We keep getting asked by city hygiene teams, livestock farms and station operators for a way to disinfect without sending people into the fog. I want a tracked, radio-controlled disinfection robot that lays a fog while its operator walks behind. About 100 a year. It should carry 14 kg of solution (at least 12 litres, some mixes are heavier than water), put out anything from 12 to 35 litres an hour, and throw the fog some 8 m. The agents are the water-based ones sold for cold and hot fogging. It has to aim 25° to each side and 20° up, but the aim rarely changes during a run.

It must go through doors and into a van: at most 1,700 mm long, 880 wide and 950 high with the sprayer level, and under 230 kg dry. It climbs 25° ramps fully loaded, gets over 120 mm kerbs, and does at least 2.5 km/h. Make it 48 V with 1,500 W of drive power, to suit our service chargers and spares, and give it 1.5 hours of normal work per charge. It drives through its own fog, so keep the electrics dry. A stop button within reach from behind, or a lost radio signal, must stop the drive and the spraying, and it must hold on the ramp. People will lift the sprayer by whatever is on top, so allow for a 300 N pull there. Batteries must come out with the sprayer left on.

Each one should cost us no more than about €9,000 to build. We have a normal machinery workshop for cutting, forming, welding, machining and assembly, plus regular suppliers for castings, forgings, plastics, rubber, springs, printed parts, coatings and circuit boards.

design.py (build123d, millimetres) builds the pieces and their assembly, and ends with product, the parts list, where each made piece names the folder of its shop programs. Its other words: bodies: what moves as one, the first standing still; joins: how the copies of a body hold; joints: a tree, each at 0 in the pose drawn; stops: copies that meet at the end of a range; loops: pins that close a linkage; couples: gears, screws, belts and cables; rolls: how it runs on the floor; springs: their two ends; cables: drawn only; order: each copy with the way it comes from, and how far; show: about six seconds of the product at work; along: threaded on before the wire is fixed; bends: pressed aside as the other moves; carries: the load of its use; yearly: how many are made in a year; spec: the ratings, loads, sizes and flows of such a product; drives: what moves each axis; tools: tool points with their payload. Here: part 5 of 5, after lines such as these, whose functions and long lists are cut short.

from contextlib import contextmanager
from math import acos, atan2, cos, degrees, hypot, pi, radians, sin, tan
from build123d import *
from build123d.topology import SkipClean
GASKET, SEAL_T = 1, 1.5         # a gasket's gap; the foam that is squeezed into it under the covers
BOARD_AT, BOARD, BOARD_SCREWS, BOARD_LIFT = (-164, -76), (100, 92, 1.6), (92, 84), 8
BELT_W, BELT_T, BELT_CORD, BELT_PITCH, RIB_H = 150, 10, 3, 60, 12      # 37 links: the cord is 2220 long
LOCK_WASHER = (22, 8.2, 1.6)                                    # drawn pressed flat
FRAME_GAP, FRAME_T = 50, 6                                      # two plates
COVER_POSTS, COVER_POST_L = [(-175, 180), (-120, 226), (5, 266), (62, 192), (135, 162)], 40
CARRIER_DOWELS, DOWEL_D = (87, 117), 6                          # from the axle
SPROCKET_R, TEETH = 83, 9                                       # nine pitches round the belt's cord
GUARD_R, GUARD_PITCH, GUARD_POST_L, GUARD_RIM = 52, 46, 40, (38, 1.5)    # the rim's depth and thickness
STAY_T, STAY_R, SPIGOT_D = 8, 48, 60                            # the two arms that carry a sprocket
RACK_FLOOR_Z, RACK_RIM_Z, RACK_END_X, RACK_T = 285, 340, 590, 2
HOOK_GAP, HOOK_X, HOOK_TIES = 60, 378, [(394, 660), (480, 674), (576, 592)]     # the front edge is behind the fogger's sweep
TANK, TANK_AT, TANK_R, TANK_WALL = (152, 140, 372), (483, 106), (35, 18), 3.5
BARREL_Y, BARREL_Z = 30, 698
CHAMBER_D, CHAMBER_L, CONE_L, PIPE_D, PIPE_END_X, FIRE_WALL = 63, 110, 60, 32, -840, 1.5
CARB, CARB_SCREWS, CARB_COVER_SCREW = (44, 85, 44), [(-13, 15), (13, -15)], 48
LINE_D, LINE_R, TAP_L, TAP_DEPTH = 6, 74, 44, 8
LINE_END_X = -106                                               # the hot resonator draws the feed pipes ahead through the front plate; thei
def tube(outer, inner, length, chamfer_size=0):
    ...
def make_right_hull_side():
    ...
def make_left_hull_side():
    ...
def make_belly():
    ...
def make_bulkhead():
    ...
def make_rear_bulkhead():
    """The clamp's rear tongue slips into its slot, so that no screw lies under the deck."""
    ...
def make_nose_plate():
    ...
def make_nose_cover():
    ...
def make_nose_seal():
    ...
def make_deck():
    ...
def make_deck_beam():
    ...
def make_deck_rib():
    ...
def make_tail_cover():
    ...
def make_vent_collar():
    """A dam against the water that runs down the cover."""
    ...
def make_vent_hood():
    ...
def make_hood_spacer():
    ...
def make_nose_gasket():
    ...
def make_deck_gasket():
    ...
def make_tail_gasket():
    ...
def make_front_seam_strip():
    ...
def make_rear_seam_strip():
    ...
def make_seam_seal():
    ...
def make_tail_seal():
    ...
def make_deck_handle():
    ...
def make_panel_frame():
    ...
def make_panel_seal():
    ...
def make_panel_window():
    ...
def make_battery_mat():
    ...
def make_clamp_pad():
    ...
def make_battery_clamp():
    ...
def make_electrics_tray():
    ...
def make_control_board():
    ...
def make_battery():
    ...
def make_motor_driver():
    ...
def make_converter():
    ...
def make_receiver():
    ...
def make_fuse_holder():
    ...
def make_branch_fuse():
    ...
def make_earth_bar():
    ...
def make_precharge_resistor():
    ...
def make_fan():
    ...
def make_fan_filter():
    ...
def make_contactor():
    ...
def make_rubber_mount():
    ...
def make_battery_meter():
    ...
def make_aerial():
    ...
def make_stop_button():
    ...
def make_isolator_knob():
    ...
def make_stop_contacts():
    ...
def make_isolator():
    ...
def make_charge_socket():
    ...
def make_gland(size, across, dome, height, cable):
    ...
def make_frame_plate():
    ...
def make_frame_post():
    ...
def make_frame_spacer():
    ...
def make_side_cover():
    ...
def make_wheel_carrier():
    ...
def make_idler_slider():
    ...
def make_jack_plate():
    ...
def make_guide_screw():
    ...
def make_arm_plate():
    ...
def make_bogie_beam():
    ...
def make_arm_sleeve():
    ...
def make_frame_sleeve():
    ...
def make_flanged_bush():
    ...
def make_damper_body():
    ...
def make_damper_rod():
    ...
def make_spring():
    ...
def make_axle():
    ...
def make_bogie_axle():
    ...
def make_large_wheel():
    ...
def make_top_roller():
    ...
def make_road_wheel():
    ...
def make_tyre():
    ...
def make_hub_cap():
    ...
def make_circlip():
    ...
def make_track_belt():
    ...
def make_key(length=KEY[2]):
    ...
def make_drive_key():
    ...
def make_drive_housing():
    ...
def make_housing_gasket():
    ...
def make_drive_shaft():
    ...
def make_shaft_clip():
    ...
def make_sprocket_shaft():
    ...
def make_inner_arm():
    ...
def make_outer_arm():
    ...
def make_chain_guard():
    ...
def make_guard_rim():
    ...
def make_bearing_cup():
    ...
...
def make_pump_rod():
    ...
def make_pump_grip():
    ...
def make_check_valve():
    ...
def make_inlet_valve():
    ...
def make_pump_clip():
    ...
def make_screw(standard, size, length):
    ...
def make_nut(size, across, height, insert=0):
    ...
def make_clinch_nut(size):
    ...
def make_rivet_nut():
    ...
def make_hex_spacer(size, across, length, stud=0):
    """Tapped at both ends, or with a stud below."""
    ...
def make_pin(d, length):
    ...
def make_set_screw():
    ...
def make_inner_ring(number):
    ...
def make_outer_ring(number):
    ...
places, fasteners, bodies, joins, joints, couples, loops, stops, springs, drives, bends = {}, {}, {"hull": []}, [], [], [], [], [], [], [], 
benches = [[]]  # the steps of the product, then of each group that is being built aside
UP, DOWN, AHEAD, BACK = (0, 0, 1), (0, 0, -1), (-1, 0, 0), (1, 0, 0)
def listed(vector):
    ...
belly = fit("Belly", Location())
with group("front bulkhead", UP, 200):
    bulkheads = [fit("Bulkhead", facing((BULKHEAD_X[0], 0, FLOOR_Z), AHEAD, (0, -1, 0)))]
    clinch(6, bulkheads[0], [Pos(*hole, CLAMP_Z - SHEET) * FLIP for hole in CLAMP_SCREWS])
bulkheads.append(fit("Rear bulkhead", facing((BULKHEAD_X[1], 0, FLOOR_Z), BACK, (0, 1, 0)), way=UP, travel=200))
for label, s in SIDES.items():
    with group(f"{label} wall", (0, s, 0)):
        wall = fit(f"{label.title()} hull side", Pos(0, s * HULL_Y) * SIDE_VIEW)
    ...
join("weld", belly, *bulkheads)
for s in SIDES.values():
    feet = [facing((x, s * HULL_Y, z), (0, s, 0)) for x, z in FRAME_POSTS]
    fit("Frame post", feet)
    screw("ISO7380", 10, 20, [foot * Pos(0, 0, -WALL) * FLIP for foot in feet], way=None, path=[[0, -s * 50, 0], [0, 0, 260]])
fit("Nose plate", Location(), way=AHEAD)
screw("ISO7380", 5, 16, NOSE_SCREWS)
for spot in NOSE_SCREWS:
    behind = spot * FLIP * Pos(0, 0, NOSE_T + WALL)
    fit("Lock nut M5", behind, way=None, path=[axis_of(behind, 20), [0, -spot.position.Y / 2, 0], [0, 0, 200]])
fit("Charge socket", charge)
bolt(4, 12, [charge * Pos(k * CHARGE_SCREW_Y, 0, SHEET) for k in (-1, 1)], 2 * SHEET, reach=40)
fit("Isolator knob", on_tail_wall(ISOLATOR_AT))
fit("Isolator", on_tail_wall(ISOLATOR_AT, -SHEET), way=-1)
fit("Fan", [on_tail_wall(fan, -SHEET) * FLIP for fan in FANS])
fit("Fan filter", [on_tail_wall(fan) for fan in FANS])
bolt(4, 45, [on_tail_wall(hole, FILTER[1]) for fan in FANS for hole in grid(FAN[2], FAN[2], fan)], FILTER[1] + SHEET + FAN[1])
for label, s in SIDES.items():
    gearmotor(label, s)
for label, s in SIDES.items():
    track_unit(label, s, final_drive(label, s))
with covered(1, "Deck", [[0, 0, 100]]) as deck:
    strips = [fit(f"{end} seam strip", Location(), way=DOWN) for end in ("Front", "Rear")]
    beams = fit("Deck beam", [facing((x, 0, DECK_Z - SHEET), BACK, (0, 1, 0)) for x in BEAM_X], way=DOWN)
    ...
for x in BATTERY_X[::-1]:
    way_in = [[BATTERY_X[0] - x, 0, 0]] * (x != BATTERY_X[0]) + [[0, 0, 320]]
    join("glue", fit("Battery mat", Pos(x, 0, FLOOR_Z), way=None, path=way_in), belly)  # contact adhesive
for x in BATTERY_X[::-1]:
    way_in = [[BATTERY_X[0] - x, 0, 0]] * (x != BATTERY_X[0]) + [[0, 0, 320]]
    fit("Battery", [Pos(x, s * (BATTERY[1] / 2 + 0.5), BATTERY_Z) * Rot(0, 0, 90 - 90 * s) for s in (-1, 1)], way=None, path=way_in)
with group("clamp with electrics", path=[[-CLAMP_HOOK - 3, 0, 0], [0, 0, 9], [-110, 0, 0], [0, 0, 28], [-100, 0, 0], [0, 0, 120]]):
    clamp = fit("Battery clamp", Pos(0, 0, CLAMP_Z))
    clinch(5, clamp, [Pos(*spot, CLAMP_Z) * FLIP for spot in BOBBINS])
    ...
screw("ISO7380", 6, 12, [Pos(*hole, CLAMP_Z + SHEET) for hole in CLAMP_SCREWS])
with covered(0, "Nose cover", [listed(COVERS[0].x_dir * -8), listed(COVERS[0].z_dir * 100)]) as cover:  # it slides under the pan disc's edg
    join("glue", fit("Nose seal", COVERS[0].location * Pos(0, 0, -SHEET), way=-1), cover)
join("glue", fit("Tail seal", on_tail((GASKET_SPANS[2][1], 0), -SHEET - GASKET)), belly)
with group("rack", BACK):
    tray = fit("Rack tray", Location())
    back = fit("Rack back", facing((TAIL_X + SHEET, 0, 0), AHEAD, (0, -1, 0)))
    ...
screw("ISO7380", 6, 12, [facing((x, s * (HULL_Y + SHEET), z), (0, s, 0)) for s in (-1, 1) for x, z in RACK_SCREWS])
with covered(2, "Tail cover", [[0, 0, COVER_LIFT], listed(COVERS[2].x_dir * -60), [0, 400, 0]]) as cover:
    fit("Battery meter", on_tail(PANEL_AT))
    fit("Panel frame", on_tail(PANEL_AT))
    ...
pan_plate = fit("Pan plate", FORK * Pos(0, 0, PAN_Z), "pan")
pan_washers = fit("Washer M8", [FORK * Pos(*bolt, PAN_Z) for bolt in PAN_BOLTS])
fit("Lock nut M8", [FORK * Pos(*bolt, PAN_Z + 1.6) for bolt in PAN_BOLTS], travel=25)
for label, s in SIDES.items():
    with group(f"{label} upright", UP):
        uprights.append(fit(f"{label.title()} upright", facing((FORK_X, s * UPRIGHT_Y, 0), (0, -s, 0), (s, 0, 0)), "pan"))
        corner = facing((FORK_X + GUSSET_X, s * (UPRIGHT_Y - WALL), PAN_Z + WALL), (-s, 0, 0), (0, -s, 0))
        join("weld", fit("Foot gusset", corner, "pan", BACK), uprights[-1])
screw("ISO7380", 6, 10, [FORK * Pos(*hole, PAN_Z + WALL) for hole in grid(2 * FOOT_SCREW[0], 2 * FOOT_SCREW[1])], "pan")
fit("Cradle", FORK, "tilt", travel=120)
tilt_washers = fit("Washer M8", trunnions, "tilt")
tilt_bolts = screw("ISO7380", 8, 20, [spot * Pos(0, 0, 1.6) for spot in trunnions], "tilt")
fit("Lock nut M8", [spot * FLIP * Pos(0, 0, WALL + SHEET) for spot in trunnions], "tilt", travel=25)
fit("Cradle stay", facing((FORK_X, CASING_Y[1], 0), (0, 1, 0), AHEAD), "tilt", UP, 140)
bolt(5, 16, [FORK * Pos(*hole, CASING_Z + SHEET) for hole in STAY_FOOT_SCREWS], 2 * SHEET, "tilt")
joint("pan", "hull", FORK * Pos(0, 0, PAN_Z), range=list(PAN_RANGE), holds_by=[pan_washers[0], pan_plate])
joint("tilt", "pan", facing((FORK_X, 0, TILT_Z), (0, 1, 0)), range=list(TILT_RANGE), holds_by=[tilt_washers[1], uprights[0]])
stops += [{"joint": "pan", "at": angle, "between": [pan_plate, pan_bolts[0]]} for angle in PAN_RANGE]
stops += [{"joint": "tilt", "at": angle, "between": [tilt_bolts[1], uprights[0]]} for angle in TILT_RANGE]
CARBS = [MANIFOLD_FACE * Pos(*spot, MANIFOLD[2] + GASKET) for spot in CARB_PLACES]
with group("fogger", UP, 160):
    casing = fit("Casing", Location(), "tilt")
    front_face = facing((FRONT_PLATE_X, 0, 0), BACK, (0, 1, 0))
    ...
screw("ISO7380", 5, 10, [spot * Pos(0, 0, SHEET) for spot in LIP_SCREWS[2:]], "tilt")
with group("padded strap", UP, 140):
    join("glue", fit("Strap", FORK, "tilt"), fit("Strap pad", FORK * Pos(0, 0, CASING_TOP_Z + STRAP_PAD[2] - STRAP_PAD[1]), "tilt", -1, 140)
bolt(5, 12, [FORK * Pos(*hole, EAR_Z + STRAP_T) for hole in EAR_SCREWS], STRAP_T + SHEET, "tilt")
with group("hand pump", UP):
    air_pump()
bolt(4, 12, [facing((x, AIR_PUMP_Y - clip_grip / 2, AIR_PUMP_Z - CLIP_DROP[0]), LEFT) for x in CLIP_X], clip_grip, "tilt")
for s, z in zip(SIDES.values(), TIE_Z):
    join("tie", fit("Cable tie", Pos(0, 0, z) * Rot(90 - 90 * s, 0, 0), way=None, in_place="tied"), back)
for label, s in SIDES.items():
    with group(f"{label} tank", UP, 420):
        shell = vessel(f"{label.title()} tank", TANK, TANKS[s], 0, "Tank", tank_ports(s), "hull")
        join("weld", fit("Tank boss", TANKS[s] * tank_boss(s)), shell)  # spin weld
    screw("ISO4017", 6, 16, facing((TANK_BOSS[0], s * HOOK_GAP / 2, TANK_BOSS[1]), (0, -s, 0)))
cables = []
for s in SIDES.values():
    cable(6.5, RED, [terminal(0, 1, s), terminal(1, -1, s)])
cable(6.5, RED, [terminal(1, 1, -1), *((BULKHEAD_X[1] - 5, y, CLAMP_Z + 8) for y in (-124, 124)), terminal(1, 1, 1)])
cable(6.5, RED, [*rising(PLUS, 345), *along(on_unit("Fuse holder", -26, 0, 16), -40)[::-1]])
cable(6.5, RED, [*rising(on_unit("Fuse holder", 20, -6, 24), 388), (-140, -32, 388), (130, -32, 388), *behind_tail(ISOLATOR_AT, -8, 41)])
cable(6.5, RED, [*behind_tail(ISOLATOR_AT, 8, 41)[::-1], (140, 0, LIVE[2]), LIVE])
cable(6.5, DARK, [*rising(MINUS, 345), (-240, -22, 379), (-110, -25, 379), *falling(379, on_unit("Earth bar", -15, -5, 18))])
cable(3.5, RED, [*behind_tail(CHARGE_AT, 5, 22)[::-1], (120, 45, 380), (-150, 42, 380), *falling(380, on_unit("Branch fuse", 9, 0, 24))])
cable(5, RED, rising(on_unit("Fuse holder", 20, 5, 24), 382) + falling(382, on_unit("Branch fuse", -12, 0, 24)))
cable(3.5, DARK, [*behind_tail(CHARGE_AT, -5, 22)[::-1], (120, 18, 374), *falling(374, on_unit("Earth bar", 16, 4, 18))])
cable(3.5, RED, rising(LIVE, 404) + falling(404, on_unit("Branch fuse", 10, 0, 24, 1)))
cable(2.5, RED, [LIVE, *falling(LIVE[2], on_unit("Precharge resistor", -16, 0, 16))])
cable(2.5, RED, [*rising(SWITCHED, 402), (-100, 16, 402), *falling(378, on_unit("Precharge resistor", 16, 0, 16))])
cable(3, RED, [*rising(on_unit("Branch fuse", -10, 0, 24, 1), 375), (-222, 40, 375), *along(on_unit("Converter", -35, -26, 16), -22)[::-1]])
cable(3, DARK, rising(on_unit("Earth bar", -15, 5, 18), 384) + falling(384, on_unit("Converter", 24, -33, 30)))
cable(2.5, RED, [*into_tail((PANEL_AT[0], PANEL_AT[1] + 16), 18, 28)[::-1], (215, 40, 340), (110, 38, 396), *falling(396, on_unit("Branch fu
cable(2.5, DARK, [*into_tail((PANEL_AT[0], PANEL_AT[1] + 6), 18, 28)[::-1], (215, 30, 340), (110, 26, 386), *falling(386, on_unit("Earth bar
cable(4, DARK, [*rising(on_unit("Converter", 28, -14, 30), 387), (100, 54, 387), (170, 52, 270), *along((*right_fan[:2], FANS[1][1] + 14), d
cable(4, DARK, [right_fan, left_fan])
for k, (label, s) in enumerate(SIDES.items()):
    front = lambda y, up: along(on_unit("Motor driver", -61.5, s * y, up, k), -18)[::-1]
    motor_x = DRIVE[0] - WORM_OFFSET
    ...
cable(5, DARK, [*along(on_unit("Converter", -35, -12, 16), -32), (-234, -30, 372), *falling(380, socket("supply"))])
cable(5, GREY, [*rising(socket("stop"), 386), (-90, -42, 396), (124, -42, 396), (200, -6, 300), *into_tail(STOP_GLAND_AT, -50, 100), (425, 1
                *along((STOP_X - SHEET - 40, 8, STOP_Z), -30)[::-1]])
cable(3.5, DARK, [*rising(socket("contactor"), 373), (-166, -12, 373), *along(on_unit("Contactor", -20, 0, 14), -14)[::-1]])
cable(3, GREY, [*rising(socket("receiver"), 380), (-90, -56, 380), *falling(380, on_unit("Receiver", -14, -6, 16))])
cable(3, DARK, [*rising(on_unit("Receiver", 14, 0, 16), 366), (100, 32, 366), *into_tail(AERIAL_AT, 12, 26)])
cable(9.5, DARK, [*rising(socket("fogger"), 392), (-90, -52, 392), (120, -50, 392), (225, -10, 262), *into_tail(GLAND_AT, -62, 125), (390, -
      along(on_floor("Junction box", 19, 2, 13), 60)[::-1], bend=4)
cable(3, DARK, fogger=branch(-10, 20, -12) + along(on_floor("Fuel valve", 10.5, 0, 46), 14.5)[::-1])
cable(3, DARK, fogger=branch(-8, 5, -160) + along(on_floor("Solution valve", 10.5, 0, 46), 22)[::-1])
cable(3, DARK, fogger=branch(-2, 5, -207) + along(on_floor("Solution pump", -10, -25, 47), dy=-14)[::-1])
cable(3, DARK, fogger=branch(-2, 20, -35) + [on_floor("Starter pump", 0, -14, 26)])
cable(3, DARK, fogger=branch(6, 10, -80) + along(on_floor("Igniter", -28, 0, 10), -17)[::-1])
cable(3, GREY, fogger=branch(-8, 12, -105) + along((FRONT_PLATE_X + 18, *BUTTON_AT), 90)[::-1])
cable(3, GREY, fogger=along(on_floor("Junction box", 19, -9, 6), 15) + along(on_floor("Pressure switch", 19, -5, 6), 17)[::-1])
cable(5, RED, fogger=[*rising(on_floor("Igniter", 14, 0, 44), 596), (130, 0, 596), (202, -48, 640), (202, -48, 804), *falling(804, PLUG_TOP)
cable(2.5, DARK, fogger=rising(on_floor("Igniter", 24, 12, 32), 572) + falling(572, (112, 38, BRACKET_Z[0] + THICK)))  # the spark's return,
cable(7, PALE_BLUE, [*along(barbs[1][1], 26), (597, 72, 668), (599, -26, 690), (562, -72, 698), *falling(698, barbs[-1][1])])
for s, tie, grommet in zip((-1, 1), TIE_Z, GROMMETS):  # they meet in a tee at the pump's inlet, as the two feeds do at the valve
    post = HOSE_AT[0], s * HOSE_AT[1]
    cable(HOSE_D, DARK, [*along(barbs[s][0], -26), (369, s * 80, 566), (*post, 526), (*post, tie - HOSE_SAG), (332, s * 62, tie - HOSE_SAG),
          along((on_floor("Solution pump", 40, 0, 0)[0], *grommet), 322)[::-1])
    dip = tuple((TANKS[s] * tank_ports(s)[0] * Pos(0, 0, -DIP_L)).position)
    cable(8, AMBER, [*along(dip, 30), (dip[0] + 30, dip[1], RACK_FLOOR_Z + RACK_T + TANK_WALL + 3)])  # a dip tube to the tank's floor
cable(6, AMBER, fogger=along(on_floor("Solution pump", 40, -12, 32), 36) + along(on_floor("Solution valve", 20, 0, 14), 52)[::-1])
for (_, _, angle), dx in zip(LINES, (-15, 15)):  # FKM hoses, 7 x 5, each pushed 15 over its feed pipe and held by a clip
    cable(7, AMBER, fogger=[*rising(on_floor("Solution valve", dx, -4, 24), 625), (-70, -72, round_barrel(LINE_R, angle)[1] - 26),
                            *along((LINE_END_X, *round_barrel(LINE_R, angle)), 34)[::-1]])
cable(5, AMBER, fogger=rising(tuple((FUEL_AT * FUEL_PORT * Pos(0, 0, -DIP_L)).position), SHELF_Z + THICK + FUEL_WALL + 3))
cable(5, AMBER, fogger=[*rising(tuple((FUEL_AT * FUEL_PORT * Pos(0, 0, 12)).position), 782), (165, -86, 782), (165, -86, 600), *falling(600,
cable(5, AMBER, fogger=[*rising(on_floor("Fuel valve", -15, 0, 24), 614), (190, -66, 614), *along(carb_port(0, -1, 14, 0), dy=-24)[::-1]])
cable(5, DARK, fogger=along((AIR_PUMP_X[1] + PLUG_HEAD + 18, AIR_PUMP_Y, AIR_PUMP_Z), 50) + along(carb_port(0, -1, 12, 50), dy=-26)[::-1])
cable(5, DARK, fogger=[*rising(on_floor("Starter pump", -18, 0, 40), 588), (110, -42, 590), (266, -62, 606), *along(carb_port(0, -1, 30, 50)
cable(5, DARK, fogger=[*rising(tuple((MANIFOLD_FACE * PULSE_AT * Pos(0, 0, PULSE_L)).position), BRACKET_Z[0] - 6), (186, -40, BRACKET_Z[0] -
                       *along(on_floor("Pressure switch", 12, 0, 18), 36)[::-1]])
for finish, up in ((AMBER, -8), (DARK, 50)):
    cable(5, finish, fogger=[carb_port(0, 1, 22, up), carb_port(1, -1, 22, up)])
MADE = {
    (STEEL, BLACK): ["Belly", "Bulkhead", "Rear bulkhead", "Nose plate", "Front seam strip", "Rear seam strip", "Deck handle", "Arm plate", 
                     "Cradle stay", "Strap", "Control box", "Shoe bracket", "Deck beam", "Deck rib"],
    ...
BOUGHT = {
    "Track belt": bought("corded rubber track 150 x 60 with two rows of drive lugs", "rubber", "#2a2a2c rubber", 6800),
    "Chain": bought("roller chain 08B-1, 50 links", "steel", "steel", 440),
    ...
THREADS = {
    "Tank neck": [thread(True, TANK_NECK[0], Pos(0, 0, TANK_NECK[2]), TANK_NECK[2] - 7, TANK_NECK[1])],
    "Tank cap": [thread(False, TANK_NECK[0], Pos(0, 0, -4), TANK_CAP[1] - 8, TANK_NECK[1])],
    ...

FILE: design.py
pieces = {name: {"folder": name.lower().replace(" ", "_"), "material": material, "finish": finish, **({"threads": THREADS[name]} if name in THREADS else {})}
          for (material, finish), names in MADE.items() for name in names} | BOUGHT

def copies(piece, name):
    return [spot * piece for spot in places[name]]


if __name__ == "__main__":
    assembly = Compound(children=[
        *copies(make_belly(), "Belly"),  # Belly
        *copies(make_bulkhead(), "Bulkhead"),  # Bulkhead
        *copies(make_rear_bulkhead(), "Rear bulkhead"),  # Rear bulkhead
        *copies(make_clinch_nut(6), "Clinch nut M6"),  # Clinch nut M6
        *copies(make_left_hull_side(), "Left hull side"),  # Left hull side
        *copies(make_rivet_nut(), "Rivet nut"),  # Rivet nut
        *copies(make_right_hull_side(), "Right hull side"),  # Right hull side
        *copies(make_frame_post(), "Frame post"),  # Frame post
        *copies(make_nose_plate(), "Nose plate"),  # Nose plate
        *copies(make_nut(5, 8, 4.7, 1.5), "Lock nut M5"),  # Lock nut M5
        *copies(make_charge_socket(), "Charge socket"),  # Charge socket
        *copies(make_fan(), "Fan"),  # Fan
        *copies(make_fan_filter(), "Fan filter"),  # Fan filter
        *copies(make_nut(4, 7, 3.2, 1.8), "Lock nut M4"),  # Lock nut M4
        *copies(make_left_reducer(), "Left reducer"),  # Left reducer
        *copies(make_worm_wheel(), "Worm wheel"),  # Worm wheel
        *copies(make_worm(), "Worm"),  # Worm
        *copies(make_motor(), "Motor"),  # Motor
        *copies(make_motor_rotor(), "Motor rotor"),  # Motor rotor
        *copies(make_brake(), "Brake"),  # Brake
        *copies(make_right_reducer(), "Right reducer"),  # Right reducer
        *copies(make_drive_housing(), "Drive housing"),  # Drive housing
        *copies(make_drive_shaft(), "Drive shaft"),  # Drive shaft
        *copies(make_inner_ring("6205"), "Inner ring 6205"),  # Inner ring 6205
        *copies(make_outer_ring("6205"), "Outer ring 6205"),  # Outer ring 6205
        *copies(make_shaft_clip(), "Shaft clip"),  # Shaft clip
        *copies(make_lip_seal(), "Lip seal"),  # Lip seal
        *copies(make_seal_sleeve(), "Seal sleeve"),  # Seal sleeve
        *copies(make_drive_key(), "Drive key"),  # Drive key
        *copies(make_inner_arm(), "Inner arm"),  # Inner arm
        *copies(make_bearing_cup(), "Bearing cup"),  # Bearing cup
        *copies(make_housing_gasket(), "Housing gasket"),  # Housing gasket
        *copies(make_sprocket_shaft(), "Sprocket shaft"),  # Sprocket shaft
        *copies(make_key(), "Key"),  # Key
        *copies(make_toothed_wheel(), "Toothed wheel"),  # Toothed wheel
        *copies(make_hub_spacer(), "Hub spacer"),  # Hub spacer
        *copies(make_sprocket_disc(), "Sprocket disc"),  # Sprocket disc
        *copies(make_shaft_sleeve(), "Shaft sleeve"),  # Shaft sleeve
        *copies(make_end_washer(), "End washer"),  # End washer
        *copies(tube(*LOCK_WASHER), "Lock washer"),  # Lock washer
        *copies(make_outer_arm(), "Outer arm"),  # Outer arm
        *copies(make_chain_sprocket(), "Chain sprocket"),  # Chain sprocket
        *copies(make_chain(), "Chain"),  # Chain
        *copies(make_shoe_bracket(), "Shoe bracket"),  # Shoe bracket
        *copies(make_chain_shoe(), "Chain shoe"),  # Chain shoe
        *copies(make_reducer_pad(), "Reducer pad"),  # Reducer pad
        *copies(make_hex_spacer(6, 10, GUARD_POST_L, STAY_T), "Guard post"),  # Guard post
        *copies(make_chain_guard(), "Chain guard"),  # Chain guard
        *copies(make_guard_rim(), "Guard rim"),  # Guard rim
        *copies(make_frame_plate(), "Frame plate"),  # Frame plate
        *copies(make_frame_spacer(), "Frame spacer"),  # Frame spacer
        *copies(make_jack_plate(), "Jack plate"),  # Jack plate
        *copies(make_nut(10, 16, 5), "Thin nut M10"),  # Thin nut M10
        *copies(make_idler_slider(), "Idler slider"),  # Idler slider
        *copies(make_inner_ring("6202"), "Inner ring 6202"),  # Inner ring 6202
        *copies(make_outer_ring("6202"), "Outer ring 6202"),  # Outer ring 6202
        *copies(make_circlip(), "Circlip"),  # Circlip
        *copies(make_axle(), "Axle"),  # Axle
        *copies(make_bogie_axle(), "Bogie axle"),  # Bogie axle
        *copies(make_pin(DOWEL_D, FRAME_GAP + 10), "Carrier dowel"),  # Carrier dowel
        *copies(make_wheel_carrier(), "Wheel carrier"),  # Wheel carrier
        *copies(make_bogie_beam(), "Bogie beam"),  # Bogie beam
        *copies(make_flanged_bush(), "Flanged bush"),  # Flanged bush
        *copies(make_pin(DOWEL_D, 45), "Stop dowel"),  # Stop dowel
        *copies(make_arm_sleeve(), "Arm sleeve"),  # Arm sleeve
        *copies(make_arm_plate(), "Arm plate"),  # Arm plate
        *copies(make_damper_body(), "Damper body"),  # Damper body
        *copies(make_damper_rod(), "Damper rod"),  # Damper rod
        *copies(make_spring(), "Spring"),  # Spring
        *copies(make_nut(8, 13, 6.8, 2.4), "Lock nut M8"),  # Lock nut M8
        *copies(make_frame_sleeve(), "Frame sleeve"),  # Frame sleeve
        *copies(make_guide_screw(), "Guide screw"),  # Guide screw
        *copies(make_road_wheel(), "Road wheel"),  # Road wheel
        *copies(make_tyre(), "Tyre"),  # Tyre
        *copies(make_large_wheel(), "Large wheel"),  # Large wheel
        *copies(make_hub_cap(), "Hub cap"),  # Hub cap
        *copies(make_top_roller(), "Top roller"),  # Top roller
        *copies(tube(20, 10.5, 2), "Washer M10"),  # Washer M10
        *copies(make_track_belt(), "Track belt"),  # Track belt
        *copies(make_hex_spacer(6, 10, COVER_POST_L, FRAME_T), "Cover post"),  # Cover post
        *copies(make_side_cover(), "Side cover"),  # Side cover
        *copies(make_battery_mat(), "Battery mat"),  # Battery mat
        *copies(make_battery(), "Battery"),  # Battery
        *copies(make_battery_clamp(), "Battery clamp"),  # Battery clamp
        *copies(make_clinch_nut(5), "Clinch nut M5"),  # Clinch nut M5
        *copies(make_clamp_pad(), "Clamp pad"),  # Clamp pad
        *copies(make_rubber_mount(), "Rubber mount"),  # Rubber mount
        *copies(make_electrics_tray(), "Electrics tray"),  # Electrics tray
        *copies(make_motor_driver(), "Motor driver"),  # Motor driver
        *copies(make_contactor(), "Contactor"),  # Contactor
        *copies(make_precharge_resistor(), "Precharge resistor"),  # Precharge resistor
        *copies(make_fuse_holder(), "Fuse holder"),  # Fuse holder
        *copies(make_earth_bar(), "Earth bar"),  # Earth bar
        *copies(make_receiver(), "Receiver"),  # Receiver
        *copies(make_converter(), "Converter"),  # Converter
        *copies(make_branch_fuse(), "Branch fuse"),  # Branch fuse
        *copies(make_hex_spacer(3, 5.5, BOARD_LIFT, 5), "Board spacer"),  # Board spacer
        *copies(make_control_board(), "Control board"),  # Control board
        *copies(make_deck_gasket(), "Deck gasket"),  # Deck gasket
        *copies(make_deck(), "Deck"),  # Deck
        *copies(make_deck_beam(), "Deck beam"),  # Deck beam
        *copies(make_deck_rib(), "Deck rib"),  # Deck rib
        *copies(make_front_seam_strip(), "Front seam strip"),  # Front seam strip
        *copies(make_seam_seal(), "Seam seal"),  # Seam seal
        *copies(make_rear_seam_strip(), "Rear seam strip"),  # Rear seam strip
        *copies(make_pan_disc(), "Pan disc"),  # Pan disc
        *copies(make_deck_handle(), "Deck handle"),  # Deck handle
        *copies(make_nut(6, 10, 5.2, 1.8), "Lock nut M6"),  # Lock nut M6
        *copies(make_nose_gasket(), "Nose gasket"),  # Nose gasket
        *copies(make_nose_cover(), "Nose cover"),  # Nose cover
        *copies(make_nose_seal(), "Nose seal"),  # Nose seal
        *copies(make_tail_gasket(), "Tail gasket"),  # Tail gasket
        *copies(make_tail_cover(), "Tail cover"),  # Tail cover
        *copies(make_tail_seal(), "Tail seal"),  # Tail seal
        *copies(make_vent_collar(), "Vent collar"),  # Vent collar
        *copies(make_hood_spacer(), "Hood spacer"),  # Hood spacer
        *copies(make_vent_hood(), "Vent hood"),  # Vent hood
        *copies(make_battery_meter(), "Battery meter"),  # Battery meter
        *copies(make_panel_frame(), "Panel frame"),  # Panel frame
        *copies(make_panel_seal(), "Panel seal"),  # Panel seal
        *copies(make_panel_window(), "Panel window"),  # Panel window
        *copies(make_aerial(), "Aerial"),  # Aerial
        *copies(make_stop_button(), "Stop button"),  # Stop button
        *copies(make_stop_contacts(), "Stop contacts"),  # Stop contacts
        *copies(make_isolator_knob(), "Isolator knob"),  # Isolator knob
        *copies(make_isolator(), "Isolator"),  # Isolator
        *copies(make_gland(16, 19, 21.2, 25, 10), "Gland"),  # Gland
        *copies(make_nut(16, 24, 8), "Gland nut"),  # Gland nut
        *copies(make_gland(12, 15, 16.7, 22, 6), "Small gland"),  # Small gland
        *copies(make_nut(12, 18, 6), "Small gland nut"),  # Small gland nut
        *copies(make_rack_tray(), "Rack tray"),  # Rack tray
        *copies(make_rack_back(), "Rack back"),  # Rack back
        *copies(make_rack_rib(), "Rack rib"),  # Rack rib
        *copies(make_rack_side(), "Rack side"),  # Rack side
        *copies(make_tank_hook(), "Tank hook"),  # Tank hook
        *copies(make_stop_plate(), "Stop plate"),  # Stop plate
        *copies(make_cable_tie(), "Cable tie"),  # Cable tie
        *copies(make_hex_spacer(5, 8, HOOK_GAP), "Hook tie"),  # Hook tie
        *copies(make_pan_plate(), "Pan plate"),  # Pan plate
        *copies(tube(16, 8.4, 1.6), "Washer M8"),  # Washer M8
        *copies(make_left_upright(), "Left upright"),  # Left upright
        *copies(make_right_upright(), "Right upright"),  # Right upright
        *copies(make_foot_gusset(), "Foot gusset"),  # Foot gusset
        *copies(make_cradle(), "Cradle"),  # Cradle
        *copies(make_cradle_stay(), "Cradle stay"),  # Cradle stay
        *copies(make_casing(), "Casing"),  # Casing
        *copies(make_front_plate(), "Front plate"),  # Front plate
        *copies(make_pump_post(), "Pump post"),  # Pump post
        *copies(make_engine_bracket(), "Engine bracket"),  # Engine bracket
        *copies(make_engine_saddle(), "Engine saddle"),  # Engine saddle
        *copies(make_engine_plate(), "Engine plate"),  # Engine plate
        *copies(make_tank_holder(), "Tank holder"),  # Tank holder
        *copies(make_tank_shelf(), "Tank shelf"),  # Tank shelf
        *copies(make_grommet(), "Grommet"),  # Grommet
        *copies(make_solution_valve(), "Solution valve"),  # Solution valve
        *copies(make_fuel_valve(), "Fuel valve"),  # Fuel valve
        *copies(make_solution_pump(), "Solution pump"),  # Solution pump
        *copies(make_igniter(), "Igniter"),  # Igniter
        *copies(make_starter_pump(), "Starter pump"),  # Starter pump
        *copies(make_pressure_switch(), "Pressure switch"),  # Pressure switch
        *copies(make_junction_box(), "Junction box"),  # Junction box
        *copies(make_start_button(), "Start button"),  # Start button
        *copies(make_nut(12, 18, 6), "Button nut"),  # Button nut
        *copies(make_control_box(), "Control box"),  # Control box
        *copies(make_engine_head(), "Engine head"),  # Engine head
        *copies(make_mixing_tube(), "Mixing tube"),  # Mixing tube
        *copies(make_chamber_end(), "Chamber end"),  # Chamber end
        *copies(make_chamber(), "Chamber"),  # Chamber
        *copies(make_cone(), "Cone"),  # Cone
        *copies(make_resonator(), "Resonator"),  # Resonator
        *copies(make_chamber_jacket(), "Chamber jacket"),  # Chamber jacket
        *copies(make_spider(), "Spider"),  # Spider
        *copies(make_set_screw(), "Set screw M4x8"),  # Set screw M4x8
        *copies(make_chamber_guard(), "Chamber guard"),  # Chamber guard
        *copies(make_front_collar(), "Front collar"),  # Front collar
        *copies(make_cooling_jacket(), "Cooling jacket"),  # Cooling jacket
        *copies(make_muzzle_collar(), "Muzzle collar"),  # Muzzle collar
        *copies(make_barrel_guard(), "Barrel guard"),  # Barrel guard
        *copies(make_manifold_gasket(), "Manifold gasket"),  # Manifold gasket
        *copies(make_manifold(), "Manifold"),  # Manifold
        *copies(make_spark_plug(), "Spark plug"),  # Spark plug
        *copies(make_pulse_valve(), "Pulse valve"),  # Pulse valve
        *copies(make_carburettor_gasket(), "Carburettor gasket"),  # Carburettor gasket
        *copies(make_carburettor(), "Carburettor"),  # Carburettor
        *copies(make_nozzle(), "Nozzle"),  # Nozzle
        *copies(make_upper_injector_pipe(), "Upper injector pipe"),  # Upper injector pipe
        *copies(tube(10, 6.2, GASKET), "Sealing washer"),  # Sealing washer
        *copies(make_tap(), "Tap"),  # Tap
        *copies(make_tap_lever(), "Tap lever"),  # Tap lever
        *copies(make_upper_feed_pipe(), "Upper feed pipe"),  # Upper feed pipe
        *copies(make_lower_injector_pipe(), "Lower injector pipe"),  # Lower injector pipe
        *copies(make_lower_feed_pipe(), "Lower feed pipe"),  # Lower feed pipe
        *copies(make_intake_cover(), "Intake cover"),  # Intake cover
        *copies(make_carburettor_cap(), "Carburettor cap"),  # Carburettor cap
        *copies(make_fuel_tank(), "Fuel tank"),  # Fuel tank
        *copies(make_fuel_neck(), "Fuel neck"),  # Fuel neck
        *copies(make_fuel_fitting(), "Fuel fitting"),  # Fuel fitting
        *copies(make_fuel_seal(), "Fuel seal"),  # Fuel seal
        *copies(make_fuel_cap(), "Fuel cap"),  # Fuel cap
        *copies(make_vent_valve(), "Vent valve"),  # Vent valve
        *copies(make_strap(), "Strap"),  # Strap
        *copies(make_strap_pad(), "Strap pad"),  # Strap pad
        *copies(make_pump_barrel(), "Pump barrel"),  # Pump barrel
        *copies(make_pump_end(), "Pump end"),  # Pump end
        *copies(make_pump_clip(), "Pump clip"),  # Pump clip
        *copies(make_pump_rod(), "Pump rod"),  # Pump rod
        *copies(make_piston(), "Piston"),  # Piston
        *copies(make_nut(8, 13, JAM_NUT), "Thin nut M8"),  # Thin nut M8
        *copies(make_piston_ring(), "Piston ring"),  # Piston ring
        *copies(make_rod_guide(), "Rod guide"),  # Rod guide
        *copies(make_pump_grip(), "Pump grip"),  # Pump grip
        *copies(make_check_valve(), "Check valve"),  # Check valve
        *copies(make_inlet_valve(), "Inlet valve"),  # Inlet valve
        *copies(make_left_tank(), "Left tank"),  # Left tank
        *copies(make_tank_neck(), "Tank neck"),  # Tank neck
        *copies(make_tank_fitting(), "Tank fitting"),  # Tank fitting
        *copies(make_tank_seal(), "Tank seal"),  # Tank seal
        *copies(make_tank_cap(), "Tank cap"),  # Tank cap
        *copies(make_tank_boss(), "Tank boss"),  # Tank boss
        *copies(make_right_tank(), "Right tank"),  # Right tank
        *copies(make_screw("ISO7380", 3, 6), "Button screw M3x6"),  # Button screw M3x6
        *copies(make_screw("ISO7380", 4, 8), "Button screw M4x8"),  # Button screw M4x8
        *copies(make_screw("ISO7380", 4, 10), "Button screw M4x10"),  # Button screw M4x10
        *copies(make_screw("ISO7380", 4, 12), "Button screw M4x12"),  # Button screw M4x12
        *copies(make_screw("ISO7380", 4, 20), "Button screw M4x20"),  # Button screw M4x20
        *copies(make_screw("ISO7380", 4, 30), "Button screw M4x30"),  # Button screw M4x30
        *copies(make_screw("ISO7380", 4, 45), "Button screw M4x45"),  # Button screw M4x45
        *copies(make_screw("ISO7380", 5, 8), "Button screw M5x8"),  # Button screw M5x8
        *copies(make_screw("ISO7380", 5, 10), "Button screw M5x10"),  # Button screw M5x10
        *copies(make_screw("ISO7380", 5, 12), "Button screw M5x12"),  # Button screw M5x12
        *copies(make_screw("ISO7380", 5, 16), "Button screw M5x16"),  # Button screw M5x16
        *copies(make_screw("ISO7380", 6, 8), "Button screw M6x8"),  # Button screw M6x8
        *copies(make_screw("ISO7380", 6, 10), "Button screw M6x10"),  # Button screw M6x10
        *copies(make_screw("ISO7380", 6, 12), "Button screw M6x12"),  # Button screw M6x12
        *copies(make_screw("ISO7380", 6, 16), "Button screw M6x16"),  # Button screw M6x16
        *copies(make_screw("ISO7380", 6, 20), "Button screw M6x20"),  # Button screw M6x20
        *copies(make_screw("ISO7380", 8, 16), "Button screw M8x16"),  # Button screw M8x16
        *copies(make_screw("ISO7380", 8, 20), "Button screw M8x20"),  # Button screw M8x20
        *copies(make_screw("ISO7380", 8, 60), "Button screw M8x60"),  # Button screw M8x60
        *copies(make_screw("ISO7380", 8, 75), "Button screw M8x75"),  # Button screw M8x75
        *copies(make_screw("ISO7380", 10, 20), "Button screw M10x20"),  # Button screw M10x20
        *copies(make_screw("ISO4762", 4, 50), "Cap screw M4x50"),  # Cap screw M4x50
        *copies(make_screw("ISO4762", 5, 25), "Cap screw M5x25"),  # Cap screw M5x25
        *copies(make_screw("ISO4762", 6, 16), "Cap screw M6x16"),  # Cap screw M6x16
        *copies(make_screw("ISO4762", 8, 40), "Cap screw M8x40"),  # Cap screw M8x40
        *copies(make_screw("ISO4762", 8, 100), "Cap screw M8x100"),  # Cap screw M8x100
        *copies(make_screw("ISO4017", 6, 16), "Hex bolt M6x16"),  # Hex bolt M6x16
        *copies(make_screw("ISO4017", 8, 16), "Hex bolt M8x16"),  # Hex bolt M8x16
        *copies(make_screw("ISO4017", 8, 30), "Hex bolt M8x30"),  # Hex bolt M8x30
        *copies(make_screw("ISO4017", 10, 80), "Hex bolt M10x80"),  # Hex bolt M10x80
    ])

product = {
    "name": "Tracked disinfection fogging robot",
    "yearly": 100,
    "pieces": pieces,
    "bodies": bodies,
    "joins": joins,
    "joints": joints,
    "stops": stops,
    "loops": loops,
    "couples": couples,
    "springs": springs,
    "bends": bends,
    "drives": drives,
    "tools": [{"on": "Rack tray-1", "at": [TANK_AT[0], 0, RACK_FLOOR_Z + TANK[2] / 2], "payload_kg": 14}],  # the solution
    "carries": [{"on": ["Rack tray-1"], "newtons": 150}, {"on": ["Tank shelf-1"], "newtons": 20}],
    "rolls": {"along": list(AHEAD), "wheels": []},
    "cables": cables,
    "order": benches[0],
    # A hand works the air pump and sets tilt and pan; only the two drives have motors
    "show": [{"move": {"air pump": 200}, "seconds": 0.5},
             {"move": {"air pump": 0, "tilt": 16}, "seconds": 1},
             {"move": {"left drive": 360, "right drive": 360, "roll": TEETH * BELT_PITCH}, "seconds": 2},
             {"move": {"tilt": 25, "pan": 30}, "seconds": 1},
             {"move": {"pan": -30}, "seconds": 1.4},
             {"move": {"tilt": -5}, "seconds": 0.6}],
    "spec": {"grams": 200000, "size": [1507, 783, 835], "volts": 48, "watts": 1500, "run_hours": 1.5,
             "loads": [{"on": "Pump barrel-1", "newtons": 300, "way": list(UP)}],  # the fogger is carried by its pump
             "flows": [{"of": "air", "in": listed((CARBS[0] * Pos(0, 0, CARB[2] - 2)).position), "out": [PIPE_END_X + 2, BARREL_Y, BARREL_Z], "bore": 10},
                       *({"of": "water", "bar": 2, "in": [LINE_END_X - 2, *round_barrel(LINE_R, angle)], "out": [x, *round_barrel(16, angle)],
                          "open": {tap: 0}, "shut": {tap: 90}, "bore": 1} for tap, (angle, x) in zip(("upper tap", "lower tap"), NOZZLES))]},
}
